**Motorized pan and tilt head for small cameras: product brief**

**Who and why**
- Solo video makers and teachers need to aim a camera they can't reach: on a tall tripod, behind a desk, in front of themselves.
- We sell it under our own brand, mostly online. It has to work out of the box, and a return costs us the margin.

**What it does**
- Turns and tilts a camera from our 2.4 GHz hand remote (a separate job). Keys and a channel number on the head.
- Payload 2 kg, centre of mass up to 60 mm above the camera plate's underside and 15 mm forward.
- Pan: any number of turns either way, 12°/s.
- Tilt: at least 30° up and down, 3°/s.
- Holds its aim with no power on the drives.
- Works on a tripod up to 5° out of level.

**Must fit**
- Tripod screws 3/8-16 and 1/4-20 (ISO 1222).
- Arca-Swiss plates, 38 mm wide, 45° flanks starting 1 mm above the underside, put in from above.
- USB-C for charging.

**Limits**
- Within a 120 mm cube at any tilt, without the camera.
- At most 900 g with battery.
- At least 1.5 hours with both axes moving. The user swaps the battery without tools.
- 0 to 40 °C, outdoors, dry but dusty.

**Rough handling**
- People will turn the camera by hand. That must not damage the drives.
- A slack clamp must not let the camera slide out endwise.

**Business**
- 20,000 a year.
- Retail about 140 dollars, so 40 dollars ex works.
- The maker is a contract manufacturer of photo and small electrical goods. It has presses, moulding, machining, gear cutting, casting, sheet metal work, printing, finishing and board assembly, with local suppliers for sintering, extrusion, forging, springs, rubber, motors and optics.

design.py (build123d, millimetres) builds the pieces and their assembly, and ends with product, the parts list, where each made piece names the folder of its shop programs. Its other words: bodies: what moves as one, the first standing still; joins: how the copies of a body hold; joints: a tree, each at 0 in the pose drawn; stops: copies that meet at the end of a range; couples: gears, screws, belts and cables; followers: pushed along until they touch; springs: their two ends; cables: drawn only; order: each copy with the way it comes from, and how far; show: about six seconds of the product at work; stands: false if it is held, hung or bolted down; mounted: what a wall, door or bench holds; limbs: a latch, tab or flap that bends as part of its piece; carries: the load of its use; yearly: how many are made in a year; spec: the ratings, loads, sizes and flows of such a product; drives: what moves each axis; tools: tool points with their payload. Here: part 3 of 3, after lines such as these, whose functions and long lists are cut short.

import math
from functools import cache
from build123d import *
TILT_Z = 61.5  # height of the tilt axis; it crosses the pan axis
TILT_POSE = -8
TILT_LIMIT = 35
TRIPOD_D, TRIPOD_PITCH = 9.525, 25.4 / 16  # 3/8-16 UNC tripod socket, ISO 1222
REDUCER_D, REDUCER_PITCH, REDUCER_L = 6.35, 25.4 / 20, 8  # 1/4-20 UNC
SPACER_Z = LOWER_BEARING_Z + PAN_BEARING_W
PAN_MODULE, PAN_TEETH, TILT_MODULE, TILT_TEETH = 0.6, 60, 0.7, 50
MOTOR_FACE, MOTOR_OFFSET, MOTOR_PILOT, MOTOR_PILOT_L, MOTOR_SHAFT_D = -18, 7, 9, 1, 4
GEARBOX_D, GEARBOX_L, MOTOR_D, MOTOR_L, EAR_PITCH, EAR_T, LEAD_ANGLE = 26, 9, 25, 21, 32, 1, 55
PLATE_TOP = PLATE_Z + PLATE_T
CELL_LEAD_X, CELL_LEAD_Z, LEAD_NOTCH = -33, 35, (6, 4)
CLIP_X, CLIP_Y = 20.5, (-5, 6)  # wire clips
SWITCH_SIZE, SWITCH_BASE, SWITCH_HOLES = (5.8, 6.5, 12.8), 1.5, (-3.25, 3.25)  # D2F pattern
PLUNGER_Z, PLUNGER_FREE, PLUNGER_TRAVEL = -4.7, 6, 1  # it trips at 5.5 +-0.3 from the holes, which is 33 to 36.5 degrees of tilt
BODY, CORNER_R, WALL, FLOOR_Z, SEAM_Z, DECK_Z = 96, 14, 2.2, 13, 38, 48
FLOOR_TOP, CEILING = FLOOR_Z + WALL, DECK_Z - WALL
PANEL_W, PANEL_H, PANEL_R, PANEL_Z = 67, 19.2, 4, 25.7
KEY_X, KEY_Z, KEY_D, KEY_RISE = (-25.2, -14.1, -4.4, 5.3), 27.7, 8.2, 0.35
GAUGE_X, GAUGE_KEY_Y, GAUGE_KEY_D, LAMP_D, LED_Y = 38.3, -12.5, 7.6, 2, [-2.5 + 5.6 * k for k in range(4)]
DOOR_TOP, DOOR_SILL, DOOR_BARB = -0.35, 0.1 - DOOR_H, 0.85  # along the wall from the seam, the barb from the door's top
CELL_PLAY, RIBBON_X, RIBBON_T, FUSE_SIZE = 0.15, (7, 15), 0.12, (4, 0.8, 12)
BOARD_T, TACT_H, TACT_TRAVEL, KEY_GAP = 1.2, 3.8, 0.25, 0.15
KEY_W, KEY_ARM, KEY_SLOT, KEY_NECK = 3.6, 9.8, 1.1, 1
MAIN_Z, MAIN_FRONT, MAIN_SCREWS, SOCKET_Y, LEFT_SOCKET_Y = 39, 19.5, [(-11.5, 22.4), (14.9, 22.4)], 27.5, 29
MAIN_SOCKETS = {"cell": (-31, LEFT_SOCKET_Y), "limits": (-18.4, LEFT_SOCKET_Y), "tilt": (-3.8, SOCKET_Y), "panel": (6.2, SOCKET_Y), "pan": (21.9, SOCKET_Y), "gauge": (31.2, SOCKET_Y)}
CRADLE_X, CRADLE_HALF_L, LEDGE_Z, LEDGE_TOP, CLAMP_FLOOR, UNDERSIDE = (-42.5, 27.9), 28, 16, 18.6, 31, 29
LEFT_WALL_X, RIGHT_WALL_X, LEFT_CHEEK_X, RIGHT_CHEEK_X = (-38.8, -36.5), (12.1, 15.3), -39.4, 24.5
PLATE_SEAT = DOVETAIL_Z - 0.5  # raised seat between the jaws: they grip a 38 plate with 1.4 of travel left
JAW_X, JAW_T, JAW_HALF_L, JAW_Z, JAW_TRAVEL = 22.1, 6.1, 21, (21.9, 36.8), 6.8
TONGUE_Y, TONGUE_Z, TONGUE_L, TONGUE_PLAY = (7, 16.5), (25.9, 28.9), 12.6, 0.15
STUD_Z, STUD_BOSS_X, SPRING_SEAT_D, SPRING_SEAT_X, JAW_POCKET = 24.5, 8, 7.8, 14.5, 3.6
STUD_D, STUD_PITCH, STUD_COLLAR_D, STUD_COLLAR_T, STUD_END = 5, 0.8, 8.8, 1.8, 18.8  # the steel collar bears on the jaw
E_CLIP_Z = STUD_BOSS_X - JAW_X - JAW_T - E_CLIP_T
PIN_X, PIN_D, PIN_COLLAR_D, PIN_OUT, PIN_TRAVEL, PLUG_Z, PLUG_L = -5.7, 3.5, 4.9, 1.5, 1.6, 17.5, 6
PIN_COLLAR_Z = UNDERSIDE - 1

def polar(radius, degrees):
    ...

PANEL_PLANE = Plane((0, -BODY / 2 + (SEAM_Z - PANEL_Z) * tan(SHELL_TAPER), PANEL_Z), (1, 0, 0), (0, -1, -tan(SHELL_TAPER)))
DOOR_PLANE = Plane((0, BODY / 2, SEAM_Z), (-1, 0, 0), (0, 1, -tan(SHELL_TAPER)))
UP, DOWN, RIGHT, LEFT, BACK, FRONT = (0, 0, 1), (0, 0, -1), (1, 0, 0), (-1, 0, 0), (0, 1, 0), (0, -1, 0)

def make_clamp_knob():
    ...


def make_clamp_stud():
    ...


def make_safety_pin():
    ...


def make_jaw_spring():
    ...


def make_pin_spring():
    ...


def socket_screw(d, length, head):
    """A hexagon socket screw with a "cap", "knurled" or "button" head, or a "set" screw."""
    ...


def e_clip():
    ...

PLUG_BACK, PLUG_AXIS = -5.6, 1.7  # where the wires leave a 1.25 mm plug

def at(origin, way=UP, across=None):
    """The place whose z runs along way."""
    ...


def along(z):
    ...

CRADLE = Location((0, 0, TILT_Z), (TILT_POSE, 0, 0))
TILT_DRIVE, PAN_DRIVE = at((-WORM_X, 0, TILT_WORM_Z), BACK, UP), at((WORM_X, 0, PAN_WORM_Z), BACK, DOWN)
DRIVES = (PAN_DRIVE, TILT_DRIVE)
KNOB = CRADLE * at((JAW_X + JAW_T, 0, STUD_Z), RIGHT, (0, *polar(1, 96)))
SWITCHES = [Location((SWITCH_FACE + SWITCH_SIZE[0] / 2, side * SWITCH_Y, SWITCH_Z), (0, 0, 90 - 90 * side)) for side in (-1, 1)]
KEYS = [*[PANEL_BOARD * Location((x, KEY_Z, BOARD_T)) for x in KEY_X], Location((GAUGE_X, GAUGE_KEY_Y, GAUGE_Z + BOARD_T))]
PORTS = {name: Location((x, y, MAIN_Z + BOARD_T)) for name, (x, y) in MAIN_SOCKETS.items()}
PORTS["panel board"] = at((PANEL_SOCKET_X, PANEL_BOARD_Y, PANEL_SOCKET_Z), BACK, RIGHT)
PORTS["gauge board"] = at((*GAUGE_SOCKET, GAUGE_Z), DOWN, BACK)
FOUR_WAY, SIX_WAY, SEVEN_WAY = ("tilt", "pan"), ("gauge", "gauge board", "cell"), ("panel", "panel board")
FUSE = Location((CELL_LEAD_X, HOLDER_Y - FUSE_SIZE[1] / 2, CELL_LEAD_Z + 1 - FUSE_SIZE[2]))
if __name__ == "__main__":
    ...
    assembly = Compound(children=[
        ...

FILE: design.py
        CRADLE * at((SPRING_SEAT_X, 0, STUD_Z), RIGHT) * make_jaw_spring(),  # Jaw spring-1
        KNOB * make_clamp_knob(),  # Clamp knob-1
        KNOB * make_clamp_stud(),  # Clamp stud-1
        KNOB * along(E_CLIP_Z) * e_clip(),  # Stud clip-1
        CRADLE * Location((PIN_X, 0, 0)) * make_safety_pin(),  # Safety pin-1
        CRADLE * Location((PIN_X, 0, PLUG_Z + PLUG_L)) * make_pin_spring(),  # Pin spring-1
        CRADLE * at((PIN_X, 0, PLUG_Z), DOWN) * socket_screw(6, PLUG_L, "set"),  # Pin plug-1
    ])


# ---------------------------------------------------------------- product
def point(place, *xyz):
    return list((place * Location(xyz)).position)


def way(place, xyz):
    return [round(b - a, 6) for a, b in zip(point(place, 0, 0, 0), point(place, *xyz))]


def copies(name, *numbers):
    return [f"{name}-{n}" for n in numbers or (1,)]


def made(name, material, finish):
    return {name: {"folder": name.lower().replace(" ", "_"), "material": material, "finish": finish}}


def bought(name, what, finish, material, grams, **more):
    return {name: {"bought": what, "finish": finish, "material": material, "grams": grams, **more}}


def thread(male, d, pitch, start, end):
    return {"male": male, "d": d, "pitch": pitch, "from": list(start), "to": list(end)}


def put(names, source=None, travel=40, **more):
    return {"put": [names] if isinstance(names, str) else names, **({"from": list(source), "travel": travel} if source else {}), **more}


def cable(d, finish, *stations):
    return {"d": d, "finish": finish, "through": [["body", list(place), list(heading)] for place, heading in stations]}


def u_turn(start, end, heading):
    """Stations on the half circle from start to end that sets out along heading."""
    out = (Vector(start) - Vector(end)) / 2
    ahead = Vector(heading) * out.length
    return [(Vector(start) - out + out * cos + ahead * sin, (ahead * cos - out * sin).normalized()) for cos, sin in (polar(1, 45 * k) for k in range(5))]


def clipped(lane):
    """Stations in both wire clips, a lane's width from their middle."""
    return [((CLIP_X + lane, y, PLATE_TOP + 2.5), BACK) for y in (CLIP_Y[0] - 2, CLIP_Y[1] + 2)]


def out_of(port):
    return point(PORTS[port], 0, PLUG_BACK, PLUG_AXIS), way(PORTS[port], FRONT)


def into(port):
    return point(PORTS[port], 0, PLUG_BACK, PLUG_AXIS), way(PORTS[port], BACK)


def motor_leads(drive):
    x, y = polar(14.5, LEAD_ANGLE)
    return point(drive, x - MOTOR_OFFSET, y, MOTOR_FACE - 15), way(drive, (*polar(1, LEAD_ANGLE), 0))


def worm_bearing(n):
    return [f"Worm bearing inner ring-{n}", f"Worm bearing outer ring-{n}"]


def drive_steps(name, n, module, screws):
    """Worm, rear bearing, plug and gearmotor of one axis; the worm screws itself into its wheel."""
    return [put(f"{name} worm-1", BACK, 42, lead=math.pi * module, at=point(DRIVES[n - 1], 0, 0, 0)), put(worm_bearing(2 * n), BACK, 20), put(f"Worm plug-{n}", BACK, 20),
            put([f"{name} gearmotor-1", f"{name} gearmotor shaft-1"], FRONT, 20), put(copies("Motor screw", *screws), FRONT, 30)]


STEEL, BRONZE, BLACK, POWDER = "free-cutting steel 11SMnPb30", "phosphor bronze", "#18181a plastic", "#2c2d30 paint"
PAN_MOTOR, TILT_MOTOR = (f"stepper gearmotor, 25 mm, 7.5 deg, bipolar, 5 ohm 0.4 A, offset spur gearbox {ratio}:1 with two ears, shaft 4 with two flats" for ratio in (10, 50))
LIMIT_SWITCH, TILT_BEARING = "subminiature microswitch 12.8 x 5.8 x 6.5, 30 V 0.1 A", "flanged ball bearing F6700-ZZ 10x15x4"
KEY_SWITCH, KEY_NAMES = "tactile switch 4.5 x 4.5 x 3.8, 1 N, 12 V 50 mA", ("power", "channel", "minus", "plus", "gauge")
KEY_SWING, KEY_REACH = math.degrees((KEY_GAP + TACT_TRAVEL) / (KEY_ARM + KEY_W / 2)), (KEY_W + KEY_SLOT) / 2
PLUGS = [(name, n + 1) for name, count in (("Three", 1), ("Four", len(FOUR_WAY)), ("Six", len(SIX_WAY)), ("Seven", len(SEVEN_WAY))) for n in range(count)]
MAIN_PARTS = ["Charging socket-1", "Three-way socket-1", *copies("Four-way socket", 1, 2), *copies("Six-way socket", 1, 3), "Seven-way socket-1"]
CRADLE_UP, CRADLE_BACK = way(CRADLE, UP), way(CRADLE, BACK)
CRADLE_DOWN, CRADLE_FRONT = way(CRADLE, DOWN), way(CRADLE, FRONT)
# Base, motor, cam, fork, hub plate and stop screws and the pin plug carry a locking patch, which their names leave out
STANDARD = {"Base screw": "ISO7045 M3x8", "Motor screw": "ISO7045 M3x5", "Switch screw": "ISO7045 M2x8", "Main board screw": "ISO7045 M2.5x6", "Gauge board screw": "ISO7045 M2x5",
            "Cam screw": "ISO7045 M2x5", "Hub plate screw": "ISO7045 M2x6", "End block screw": "ISO7045 M3x12", "Plate stop screw": "ISO7045 M3x6", "Case screw": "TAPPING 2.9x13", "Chassis screw": "TAPPING 2.9x9.5",
            "Pin plug": "ISO4026 M6x6", "Fork screw": "ISO7380 M5x25", "Stud clip": "DIN6799 3.2", "Lock nut": "ISO7040 M8", "Spindle washer": "ISO7089 M8",
            "Pan bearing inner ring": "BEARING 6900", "Pan bearing outer ring": "BEARING 6900",
            "Worm bearing inner ring": "BEARING 685", "Worm bearing outer ring": "BEARING 685", "Cell": "CELL 18650"}

product = {
    "name": "Motorized pan and tilt camera head",
    "yearly": 20000,
    "pieces": {
        **made("Scale base", "aluminium A380", "#232326 paint"), **made("Base pad", "rubber", "black rubber"), **made("Tripod insert", "brass C360", "brass"),
        **made("Pan spindle", STEEL, "blackened steel"), **made("Pan wheel", BRONZE, "bronze"), **made("Clutch plate", "steel DC01", "blackened steel"), **made("Bearing spacer", STEEL, "blackened steel"),
        **made("Chassis", "zinc", "zinc"), **made("Pan worm", STEEL, "steel"), **made("Tilt worm", STEEL, "steel"), **made("Worm plug", STEEL, "blackened steel"),
        **made("Lower shell", "ABS", BLACK), **made("Top cover", "ABS", BLACK), **made("Battery door", "ABS", BLACK),
        **made("Front overlay", "PC", "#242426 plastic"), **made("Deck overlay", "PC", "#242426 plastic"), **made("Display window", "PC", "smoked clear"),
        **made("Main board", "FR4", "green plastic"), **made("Panel board", "FR4", "green plastic"), **made("Gauge board", "FR4", "green plastic"),
        **made("Seal retainer", "steel DC01", "blackened steel"), **made("Tilt shaft", STEEL, "blackened steel"), **made("Tilt wheel", BRONZE, "bronze"), **made("Tilt sleeve", "aluminium A380", "aluminium"),
        **made("Limit cam", "acetal (POM)", "white plastic"), **made("Cradle", "aluminium A380", POWDER), **made("Hub plate", "aluminium A380", POWDER),
        **made("End block", "aluminium A380", "#232326 paint"), **made("Plate stop", "steel DC01", "blackened steel"), **made("Moving jaw", "aluminium A380", POWDER), **made("Clamp knob", "ABS", "#26272a plastic"),
        **made("Clamp stud", "cold-heading steel C10C", "blackened steel"),
        **made("Safety pin", "stainless steel 304", "stainless steel"), **made("Jaw spring", "spring steel", "blackened steel"), **made("Pin spring", "stainless steel 304", "stainless steel"),
        **{name: {"bought": what} for name, what in STANDARD.items()},
        "Hub cap screw": {"bought": "ISO4762 M5x25", "finish": "stainless steel"}, "Stop screw": {"bought": "ISO4762 M4x4", "finish": "steel"},
        "Retainer screw": {"bought": "TAPPING 2.2x6.5", "finish": "blackened steel"},
        **bought("Thread reducer", "tripod reducer bush 3/8-16 to 1/4-20 UNC", "stainless steel", "stainless steel 303", 2,
                 threads=[thread(True, TRIPOD_D, TRIPOD_PITCH, (0, 0, 0), (0, 0, REDUCER_L)), thread(False, REDUCER_D, REDUCER_PITCH, (0, 0, 0), (0, 0, REDUCER_L))]),
        **bought("Pan wave washer", "bearing preload wave washer 18.5 x 21.7, 1.3 high when free", "blackened steel", "spring steel", 0.2, flexible=True),
        **bought("Tilt wave washer", "wave washer 10.1 x 12.6, 1.3 high when free", "stainless steel", "stainless spring steel 301", 0.1, flexible=True),
        **bought("Clutch spring", "disc spring DIN 2093 C 25, 25 x 12.2 x 0.7, 1.6 high when free", "blackened steel", "spring steel", 2, flexible=True),
        **bought("Clutch washer", "shim washer DIN 988 10 x 16 x 1", "steel", "steel", 0.9),
        **bought("Fork washer", "heavy washer DIN 7349, 5.3 x 15 x 2", "blackened steel", "steel", 2.4),
        **bought("Felt seal", "oiled felt sealing ring 11.6 x 15.4 x 2.5", "grey felt", "felt", 0.1),
        **bought("Lock washer", "spring lock washer DIN 127 M5", "zinc steel", "spring steel", 0.4),
        **bought("Pan gearmotor", PAN_MOTOR, "zinc steel", "steel", 51), **bought("Pan gearmotor shaft", PAN_MOTOR, "steel", "steel", 1),
        **bought("Tilt gearmotor", TILT_MOTOR, "zinc steel", "steel", 54), **bought("Tilt gearmotor shaft", TILT_MOTOR, "steel", "steel", 1),
        **bought("Tilt bearing inner ring", TILT_BEARING, "steel", "bearing steel 100Cr6", 0.7), **bought("Tilt bearing outer ring", TILT_BEARING, "steel", "bearing steel 100Cr6", 1.2),
        **bought("Limit switch", LIMIT_SWITCH, "black plastic", "PBT", 0.5), **bought("Limit plunger", LIMIT_SWITCH, "red plastic", "PBT", 0.02),
        **bought("Key switch", KEY_SWITCH, "black plastic", "PA6", 0.1), **bought("Key button", KEY_SWITCH, "black plastic", "PA6", 0.01),
        **bought("Display", "two-digit 0.28 inch SMD LED display, red, common cathode", "#a01822 plastic", "epoxy", 0.8),
        **bought("Light pipe", "flanged light pipe for a 2 mm hole, 6 long, with a frosted end", "clear", "PC", 0.04),
        **bought("Wire clip", "self-adhesive wire clip 10 x 8 x 5", "#ece6d4 plastic", "PA6", 0.2),
        **bought("Cell fuse", "sleeved resettable PTC strap fuse, 15 V, 1.9 A hold, 3.9 A trip", "#d8a020 plastic", "polymer", 0.2),
        **bought("Pull ribbon", "woven polyester ribbon, 8 wide", "red fabric", "fabric", 0.05),
        **bought("Cell holder", "18650 holder with spring contacts, polarity guard, leads and 10k thermistor", "black plastic", "ABS", 7),
        **bought("Charging socket", "USB Type-C receptacle, 6 pins, 5 V 3 A", "stainless steel", "stainless steel 304", 0.6),
        **{key: value for name, ways in (("Three", 3), ("Four", 4), ("Six", 6), ("Seven", 7)) for kind in ("socket", "plug")
           for key, value in bought(f"{name}-way {kind}", f"1.25 mm wire-to-board {kind}, {ways} ways, 1 A", "#ece6d4 plastic", "PA6", 0.1).items()},
    },
    "bodies": {
        "base": ["Scale base-1"],
        "body": ["Chassis-1", *copies("Pan bearing outer ring", 1, 2), "Pan wave washer-1", *copies("Worm bearing outer ring", 1, 2, 3, 4), *copies("Worm plug", 1, 2),
                 "Pan gearmotor-1", "Tilt gearmotor-1", *copies("Motor screw", 1, 2, 3, 4), *copies("Limit switch", 1, 2), *copies("Switch screw", 1, 2, 3, 4),
                 *copies("Wire clip", 1, 2), *copies("Chassis screw", 1, 2), "Lower shell-1", "Front overlay-1", "Display window-1", "Battery door-1",
                 "Cell holder-1", "Cell fuse-1", "Pull ribbon-1", "Cell-1", "Main board-1",
                 *copies("Main board screw", 1, 2), "Charging socket-1", "Panel board-1", *copies("Key switch", 1, 2, 3, 4, 5), "Display-1", "Gauge board-1",
                 *copies("Gauge board screw", 1, 2), *[f"{name}-way {kind}-{n}" for name, n in PLUGS for kind in ("socket", "plug")],
                 "Top cover-1", "Deck overlay-1", *copies("Light pipe", 1, 2, 3, 4), *copies("Case screw", 1, 2, 3, 4),
                 *copies("Tilt bearing outer ring", 1, 2), "Felt seal-1", "Seal retainer-1", *copies("Retainer screw", 1, 2, 3)],
        "pan worm": ["Pan worm-1", "Pan gearmotor shaft-1", *copies("Worm bearing inner ring", 1, 2)],
        "tilt worm": ["Tilt worm-1", "Tilt gearmotor shaft-1", *copies("Worm bearing inner ring", 3, 4)],
        "cradle": ["Cradle-1", "Tilt shaft-1", *copies("Tilt bearing inner ring", 1, 2), "Tilt wheel-1", "Tilt sleeve-1", "Limit cam-1", "Cam screw-1", "Tilt wave washer-1",
                   "Fork washer-1", "Fork screw-1", "Hub plate-1", *copies("Hub plate screw", 1, 2, 3), "Lock washer-1", "Hub cap screw-1", *copies("End block", 1, 2),
                   *copies("End block screw", 1, 2, 3, 4), *copies("Stop screw", 1, 2), *copies("Plate stop", 1, 2), *copies("Plate stop screw", 1, 2), "Pin spring-1", "Pin plug-1"],
        "jaw": ["Moving jaw-1", "Jaw spring-1"], "knob": ["Clamp knob-1", "Clamp stud-1", "Stud clip-1"], "safety pin": ["Safety pin-1"],
        "front plunger": ["Limit plunger-1"], "rear plunger": ["Limit plunger-2"],
        **{f"{name} button": [f"Key button-{n}"] for n, name in enumerate(KEY_NAMES, 1)},
    },
    "joins": [
        ["Base pad-1", "Scale base-1", "glue"], ["Tripod insert-1", "Scale base-1", "press"],
        *[[ring_, "Pan spindle-1", "press"] for ring_ in copies("Pan bearing inner ring", 1, 2)], ["Pan bearing outer ring-1", "Chassis-1", "press"],
        *[[ring_, "Chassis-1", "press"] for ring_ in copies("Tilt bearing outer ring", 1, 2)], ["Tilt wheel-1", "Tilt shaft-1", "press"],
        *[[plug_, "Chassis-1", "glue"] for plug_ in copies("Worm plug", 1, 2)],  # threadlocker keeps the setting
        *[[pipe_, "Top cover-1", "glue"] for pipe_ in copies("Light pipe", 1, 2, 3, 4)],  # the glue seals the holes too
        # pad, overlays, cell holder, ribbon and wire clips are stuck on by their adhesive backing
        ["Front overlay-1", "Lower shell-1", "glue"], ["Front overlay-1", "Display window-1", "glue"], ["Deck overlay-1", "Top cover-1", "glue"],
        ["Cell holder-1", "Lower shell-1", "glue"], ["Pull ribbon-1", "Cell holder-1", "glue"], ["Cell fuse-1", "Cell holder-1", "glue"],
        *[[clip_, "Chassis-1", "glue"] for clip_ in copies("Wire clip", 1, 2)],
        ["Battery door-1", "Top cover-1", "snap"], ["Clamp knob-1", "Clamp stud-1", "overmould"], ["Stud clip-1", "Clamp stud-1", "snap"],
        *[[part, "Main board-1", "solder"] for part in MAIN_PARTS],
        *[[part, "Panel board-1", "solder"] for part in ["Display-1", *copies("Key switch", 1, 2, 3, 4), "Seven-way socket-2"]],
        *[[part, "Gauge board-1", "solder"] for part in ["Key switch-5", "Six-way socket-2"]],
        *[[f"{name}-way plug-{n}", f"{name}-way socket-{n}", "press"] for name, n in PLUGS],  # the plugs hold by their friction lock and pull out by hand
    ],
    "joints": [
        {"name": "pan", "type": "hinge", "on": "base", "moves": "body", "at": [0, 0, SPACER_Z], "axis": list(UP)},
        {"name": "tilt", "type": "hinge", "on": "body", "moves": "cradle", "at": [0, 0, TILT_Z], "axis": list(RIGHT), "range": [-TILT_LIMIT - TILT_POSE, TILT_LIMIT - TILT_POSE]},
        {"name": "pan worm", "type": "hinge", "on": "body", "moves": "pan worm", "at": point(PAN_DRIVE, 0, 0, 0), "axis": list(BACK)},
        {"name": "tilt worm", "type": "hinge", "on": "body", "moves": "tilt worm", "at": point(TILT_DRIVE, 0, 0, 0), "axis": list(BACK)},
        {"name": "knob", "type": "screw", "on": "cradle", "moves": "knob", "at": point(KNOB, 0, 0, 0), "axis": list(LEFT), "pitch": STUD_PITCH, "range": [0, JAW_TRAVEL / STUD_PITCH * 360]},
        {"name": "jaw", "type": "slide", "on": "cradle", "moves": "jaw", "at": point(CRADLE, RIGHT_WALL_X[0], 0, sum(TONGUE_Z) / 2), "axis": list(LEFT), "range": [0, JAW_TRAVEL]},
        {"name": "safety pin", "type": "slide", "on": "cradle", "moves": "safety pin", "at": point(CRADLE, PIN_X, 0, UNDERSIDE), "axis": CRADLE_DOWN, "range": [0, PIN_TRAVEL]},
        *[{"name": f"{name} limit", "type": "slide", "on": "body", "moves": f"{name} plunger", "at": point(place, 0, SWITCH_BASE - SWITCH_SIZE[1], PLUNGER_Z), "axis": way(place, BACK), "range": [0, PLUNGER_TRAVEL]}
          for name, place in zip(("front", "rear"), SWITCHES)],
        *[{"name": f"{name} switch", "type": "slide", "on": "body", "moves": f"{name} button", "at": point(place, 0, 0, 3), "axis": way(place, DOWN), "range": [0, TACT_TRAVEL]}
          for name, place in zip(KEY_NAMES, KEYS)],
    ],
    "limbs": [*[{"name": f"{name} key", "of": "Lower shell-1", "box": [[x - KEY_REACH, -BODY / 2, KEY_Z - KEY_ARM], [x + KEY_REACH, 4.4 - BODY / 2, KEY_Z + KEY_REACH]],
                 "at": point(Location(PANEL_PLANE), x, KEY_Z - KEY_ARM - PANEL_Z, KEY_NECK / 2 - WALL), "axis": list(LEFT), "range": [0, KEY_SWING]} for name, x in zip(KEY_NAMES, KEY_X)],
              {"name": "gauge key", "of": "Top cover-1", "box": [[GAUGE_X - KEY_ARM, GAUGE_KEY_Y - KEY_REACH, CEILING - 2], [GAUGE_X + KEY_REACH, GAUGE_KEY_Y + KEY_REACH, DECK_Z + KEY_RISE]],
               "at": [GAUGE_X - KEY_ARM, GAUGE_KEY_Y, CEILING + KEY_NECK / 2], "axis": list(BACK), "range": [0, KEY_SWING]}],
    "stops": [{"joint": "jaw", "at": JAW_TRAVEL, "between": ["Moving jaw-1", "Cradle-1"]}, {"joint": "knob", "at": 0, "between": ["Stud clip-1", "Cradle-1"]},
              {"joint": "safety pin", "at": 0, "between": ["Safety pin-1", "Cradle-1"]}, {"joint": "safety pin", "at": PIN_TRAVEL, "between": ["Safety pin-1", "Pin plug-1"]}],
    "couples": [{"follows": "pan worm", "drive": "pan", "ratio": PAN_TEETH, "between": ["Pan worm-1", "Pan wheel-1"]},
                {"follows": "tilt worm", "drive": "tilt", "ratio": -TILT_TEETH, "between": ["Tilt worm-1", "Tilt wheel-1"]}],
    "followers": [{"joint": "jaw", "between": ["Moving jaw-1", "Clamp stud-1"], "toward": -1},
                  {"joint": "front limit", "between": ["Limit plunger-1", "Limit cam-1"], "toward": -1},
                  {"joint": "rear limit", "between": ["Limit plunger-2", "Limit cam-1"], "toward": -1},
                  *[{"joint": f"{name} switch", "between": [f"Key button-{n}", "Top cover-1" if name == "gauge" else "Lower shell-1"], "toward": -1} for n, name in enumerate(KEY_NAMES, 1)]],
    "springs": [{"copy": "Jaw spring-1", "from": ["cradle", point(CRADLE, SPRING_SEAT_X, 0, STUD_Z)], "to": ["jaw", point(CRADLE, JAW_X + JAW_POCKET, 0, STUD_Z)]},
                {"copy": "Pin spring-1", "from": ["cradle", point(CRADLE, PIN_X, 0, PLUG_Z + PLUG_L)], "to": ["safety pin", point(CRADLE, PIN_X, 0, PIN_COLLAR_Z)]}],
    # A stepper gives 3 mN m at full speed (1250 rpm) and 4.5 at half. At a friction of 0.12 a worm on ball bearings asks 0.90 (pan) or 0.95 N mm (tilt) a newton of tooth force.
    # Pan: 3 x 10 x 0.8 / 0.90 x 18 = 0.48 N m, 0.72 at half speed. Tilt: 3 x 50 x 0.72 / 0.95 x 17.5 = 2.0 N m, 3.0 at half speed.
    # Both worms are greased and lock themselves. Their plugs take out the end play; backlash is 0.10 +-0.04 at the teeth, or 0.2 to 0.45 degrees.
    # The pan clutch slips at 590 N x (10.5 + 7) mm x 0.10 to 0.14 = 1.0 to 1.45 N m, so the head is tightened on its tripod by the base.
    "drives": [{"joint": "pan", "by": ["Pan gearmotor-1", "Pan gearmotor shaft-1"], "rated": 0.4, "peak": 0.6, "speed": 12},
               {"joint": "tilt", "by": ["Tilt gearmotor-1", "Tilt gearmotor shaft-1"], "rated": 1.5, "peak": 2, "speed": 3}],
    "tools": [{"on": "Cradle-1", "at": point(CRADLE, 0, 0, PLATE_SEAT), "payload_kg": 2}],
    # Rails: USB-C 5 V, 0.3 A into the charger; cell 3.2 to 4.2 V, 1.3 A at most, through the PTC on its holder, a 2.5 A fuse and its protection to both drivers; 3.0 V, 0.1 A from the regulator.
    # Pan and tilt stepper: a DRV8847 each (1 A), which holds a phase at 0.39 A, or 1.5 W a motor, whatever the cell's voltage; four-way leads.
    # A standing axis takes no current, and both drivers sleep above 55 C at the main board's thermistor, over the cell.
    # Limit switches: two controller inputs and a common return in a three-way plug.
    # Cell (two cores a pole) and its thermistor: six-way lead. Panel (display driver, four keys, buzzer): seven-way lead with two grounds. Gauge (four LEDs, key): six-way ribbon.
    # The panel's plug fits no other socket, and the short leads of cell and gauge don't reach each other's.
    # The power key wakes the controller, which keeps both drivers asleep otherwise. No wire crosses a joint or goes to the cover.
    "cables": [
        cable(1.6, "#c8641e plastic", motor_leads(TILT_DRIVE), ((-4.5, -30, 42.5), (1, 1, -0.1)), ((6, -21, 40), (1, 0.8, -0.25)), ((16, -14.3, 36.8), (1, 1, -0.35)), *clipped(-1.1),
              ((15, 13.5, 35.3), (-1, 0.45, 0.15)), ((3, 15.8, 38), (-1, 0.1, 0.4)), ((-2.6, 18, 41.6), (-0.6, 1, 0.25)), into("tilt")),
        cable(1.6, "#c8641e plastic", motor_leads(PAN_DRIVE), ((3.5, -31, 21.5), (-0.5, 0.5, 1)), ((3, -26, 30), (0.15, 0.55, 1)), ((7.5, -19, 35.3), (1, 0.9, 0.15)), ((19, -14.5, 34.6), (1, 0.5, 0)), *clipped(2.7),
              ((22.8, 14, 38.2), (-0.1, 0.8, 1)), ((22, 18.6, 41.8), (0, 1, 0.15)), into("pan")),
        cable(1.6, "grey plastic", out_of("panel board"), ((4.5, -32.5, 44.3), (0.25, 1, 0)), ((9, -21, 43), (0.7, 1, -0.3)), ((18.5, -13.5, 38.5), (0.7, 1, -0.7)), *clipped(0.8),
              ((18, 14.6, 37.5), (-1, 0.6, 0.6)), ((9.1, 17.2, 41.6), (-1, 0.6, 0.15)), into("panel")),
        cable(1, "grey plastic", out_of("gauge board"), ((26.2, 10.2, 41), UP), ((28.3, 13, 43.8), (0.6, 1, 0)), into("gauge")),
        cable(1.6, "red plastic", (point(FUSE, 0, -FUSE_SIZE[1] / 2, FUSE_SIZE[2] - 1), FRONT),
              *u_turn((CELL_LEAD_X, 20.5, CELL_LEAD_Z), (MAIN_SOCKETS["cell"][0], 20.5, MAIN_Z + BOARD_T + PLUG_AXIS), FRONT), into("cell")),
        cable(1, "blue plastic", (point(SWITCHES[1], 0, SWITCH_BASE + 2, -5.08), DOWN), ((-9.2, 16.8, 46.8), DOWN), ((-13, 19.8, 43.6), (-1, 0.6, -0.25)), into("limits")),
        cable(1, "blue plastic", (point(SWITCHES[0], 0, SWITCH_BASE + 2, -5.08), DOWN), ((-8, -16.5, 43), (0.3, 0, -1)), ((0, -15.6, 36.5), (1, 0, -0.3)), ((13, -12.8, 34), (1, 0.45, 0)), *clipped(-2.8),
              ((13, 11.8, 33.5), (-1, 0.4, 0)), ((-2, 15.5, 35), (-1, 0.15, 0.35)), ((-8.5, 18, 41), (-0.6, 0.3, 1)), ((-13.5, 21.3, 43.6), (-1, 0.3, 0)), into("limits")),
    ],

    "order": [
        {"group": "chassis", "steps": [
            put("Chassis-1"), put(copies("Wire clip", 1, 2), UP, 45), put(["Pan bearing inner ring-1", "Pan bearing outer ring-1"], DOWN, 20), put("Bearing spacer-1", UP, 50), put("Pan wave washer-1", UP),
            put(["Pan bearing inner ring-2", "Pan bearing outer ring-2"], UP), put(worm_bearing(1), BACK, 45), put(worm_bearing(3), BACK, 45),
            {"group": "spindle", "steps": [put("Pan spindle-1"), *[put(name, UP, 50) for name in ("Clutch spring-1", "Clutch plate-1", "Pan wheel-1", "Clutch washer-1")]]},
            put("@spindle", DOWN, 50), put("Spindle washer-1", UP), put("Lock nut-1", UP),
            put(["Tilt bearing inner ring-1", "Tilt bearing outer ring-1"], LEFT, 20), put(["Tilt bearing inner ring-2", "Tilt bearing outer ring-2"], RIGHT, 20),
            {"group": "tilt shaft", "steps": [put("Tilt shaft-1"), put("Tilt wheel-1", LEFT, 20), put("Tilt wave washer-1", RIGHT)]},
            put("Limit cam-1", UP, 30), put("@tilt shaft", LEFT, 65), put("Cam screw-1", CRADLE_UP, 20),
            *drive_steps("Pan", 1, PAN_MODULE, (3, 4)), *drive_steps("Tilt", 2, TILT_MODULE, (1, 2)),
            put(["Limit switch-1", "Limit plunger-1"], FRONT, 20), put(["Limit switch-2", "Limit plunger-2"], BACK, 20), put(copies("Switch screw", 1, 2, 3, 4), RIGHT)]},
        {"group": "main board", "steps": [put("Main board-1"), put(MAIN_PARTS, UP, 10)]},
        {"group": "panel board", "steps": [put("Panel board-1"), put("Display-1", FRONT, 10), *[put([f"Key switch-{n}", f"Key button-{n}"], FRONT, 10) for n in (1, 2, 3, 4)],
                                           put("Seven-way socket-2", BACK, 10)]},
        {"group": "gauge board", "steps": [put("Gauge board-1"), put(["Key switch-5", "Key button-5"], UP, 10), put("Six-way socket-2", DOWN, 10), put("Six-way plug-2", LEFT, 10)]},
        {"group": "cover", "steps": [
            put("Top cover-1"), put("Felt seal-1", LEFT, 20), put("Seal retainer-1", LEFT, 20), put(copies("Retainer screw", 1, 2, 3), LEFT, 20),
            put("Deck overlay-1", path=[[0, 0, 0.8], [40, 0, 0]]), put(copies("Light pipe", 1, 2, 3, 4), DOWN, 20)]},
        {"group": "body", "steps": [
            put("Lower shell-1"), {"group": "holder", "steps": [put("Cell holder-1"), put("Cell fuse-1", FRONT, 10), put("Pull ribbon-1", BACK, 30)]}, put("@holder", UP),
            put("@panel board", UP), put("@chassis", UP, 50), put(copies("Chassis screw", 1, 2), UP), put("@main board", UP), put(copies("Main board screw", 1, 2), UP),
            put("@gauge board", UP), put(copies("Gauge board screw", 1, 2), UP),
            put(["Three-way plug-1", *copies("Four-way plug", 1, 2), *copies("Six-way plug", 1, 3), "Seven-way plug-1"], path=[[0, -3.6, 0], [0, 0, 40]]), put("Seven-way plug-2", UP),
            put("@cover", UP, 50), put(copies("Case screw", 1, 2, 3, 4), DOWN)]},
        {"group": "base", "steps": [put("Scale base-1"), put("Tripod insert-1", UP, 20), put("Thread reducer-1", DOWN, 20), put("Base pad-1", DOWN, 10)]},
        {"group": "clamp", "steps": [
            put("Cradle-1"), put("Safety pin-1", CRADLE_DOWN), put("Pin spring-1", CRADLE_DOWN), put("Pin plug-1", CRADLE_DOWN),
            put("End block-1", CRADLE_FRONT, 20), put("End block-2", CRADLE_BACK, 20), put(copies("End block screw", 1, 2), CRADLE_FRONT, 20), put(copies("End block screw", 3, 4), CRADLE_BACK, 20),
            put(copies("Plate stop", 1, 2), CRADLE_UP), put(copies("Plate stop screw", 1, 2), CRADLE_UP),
            put("Stop screw-1", LEFT, 15), put("Stop screw-2", RIGHT, 15), put("Jaw spring-1", RIGHT, 30), put("Moving jaw-1", RIGHT, 30),
            {"group": "knob", "steps": [put("Clamp stud-1"), put("Clamp knob-1", RIGHT)]}, put("@knob", RIGHT), put("Stud clip-1", way(KNOB, LEFT), 30)]},
        put("@base"), put("@body", UP), put(copies("Base screw", 1, 2, 3), DOWN, 20),
        put("Tilt sleeve-1", LEFT, 25), put("@clamp", CRADLE_UP, 60), put("Hub plate-1", RIGHT, 20), put(copies("Hub plate screw", 1, 2, 3), RIGHT, 20),
        put("Lock washer-1", RIGHT, 20), put("Hub cap screw-1", RIGHT, 30), put("Fork washer-1", LEFT, 20), put("Fork screw-1", LEFT, 30),
        put("Cell-1", BACK, 30), put("Battery door-1", (0, 1, 1), 30, turn={"at": point(Location(DOOR_PLANE), 0, DOOR_SILL, 0), "axis": list(LEFT), "angle": 45}),
        put("Display window-1", way(Location(PANEL_PLANE), UP), 10), put("Front overlay-1", FRONT, 10),
    ],
    "show": [{"move": {"pan": 70, "tilt": 40}, "seconds": 1.5}, {"move": {"pan": -70, "tilt": -25}, "seconds": 2}, {"move": {"pan": -360, "tilt": 0}, "seconds": 2.5}],
    # In use the base is screwed onto a tripod.
    "mounted": ["Scale base-1"],
    "stands": False,
    "carries": [{"on": ["Cradle-1"], "newtons": 20}],
    # Mass: an estimate, 706 g and 46 g for the cell.
    "spec": {"grams": 752, "volts": 3.7, "watts": 3.8, "mates": [["Thread reducer-1", "1/4-20"]], "loads": [{"joint": "tilt", "newton_metres": 1.05}]},
}
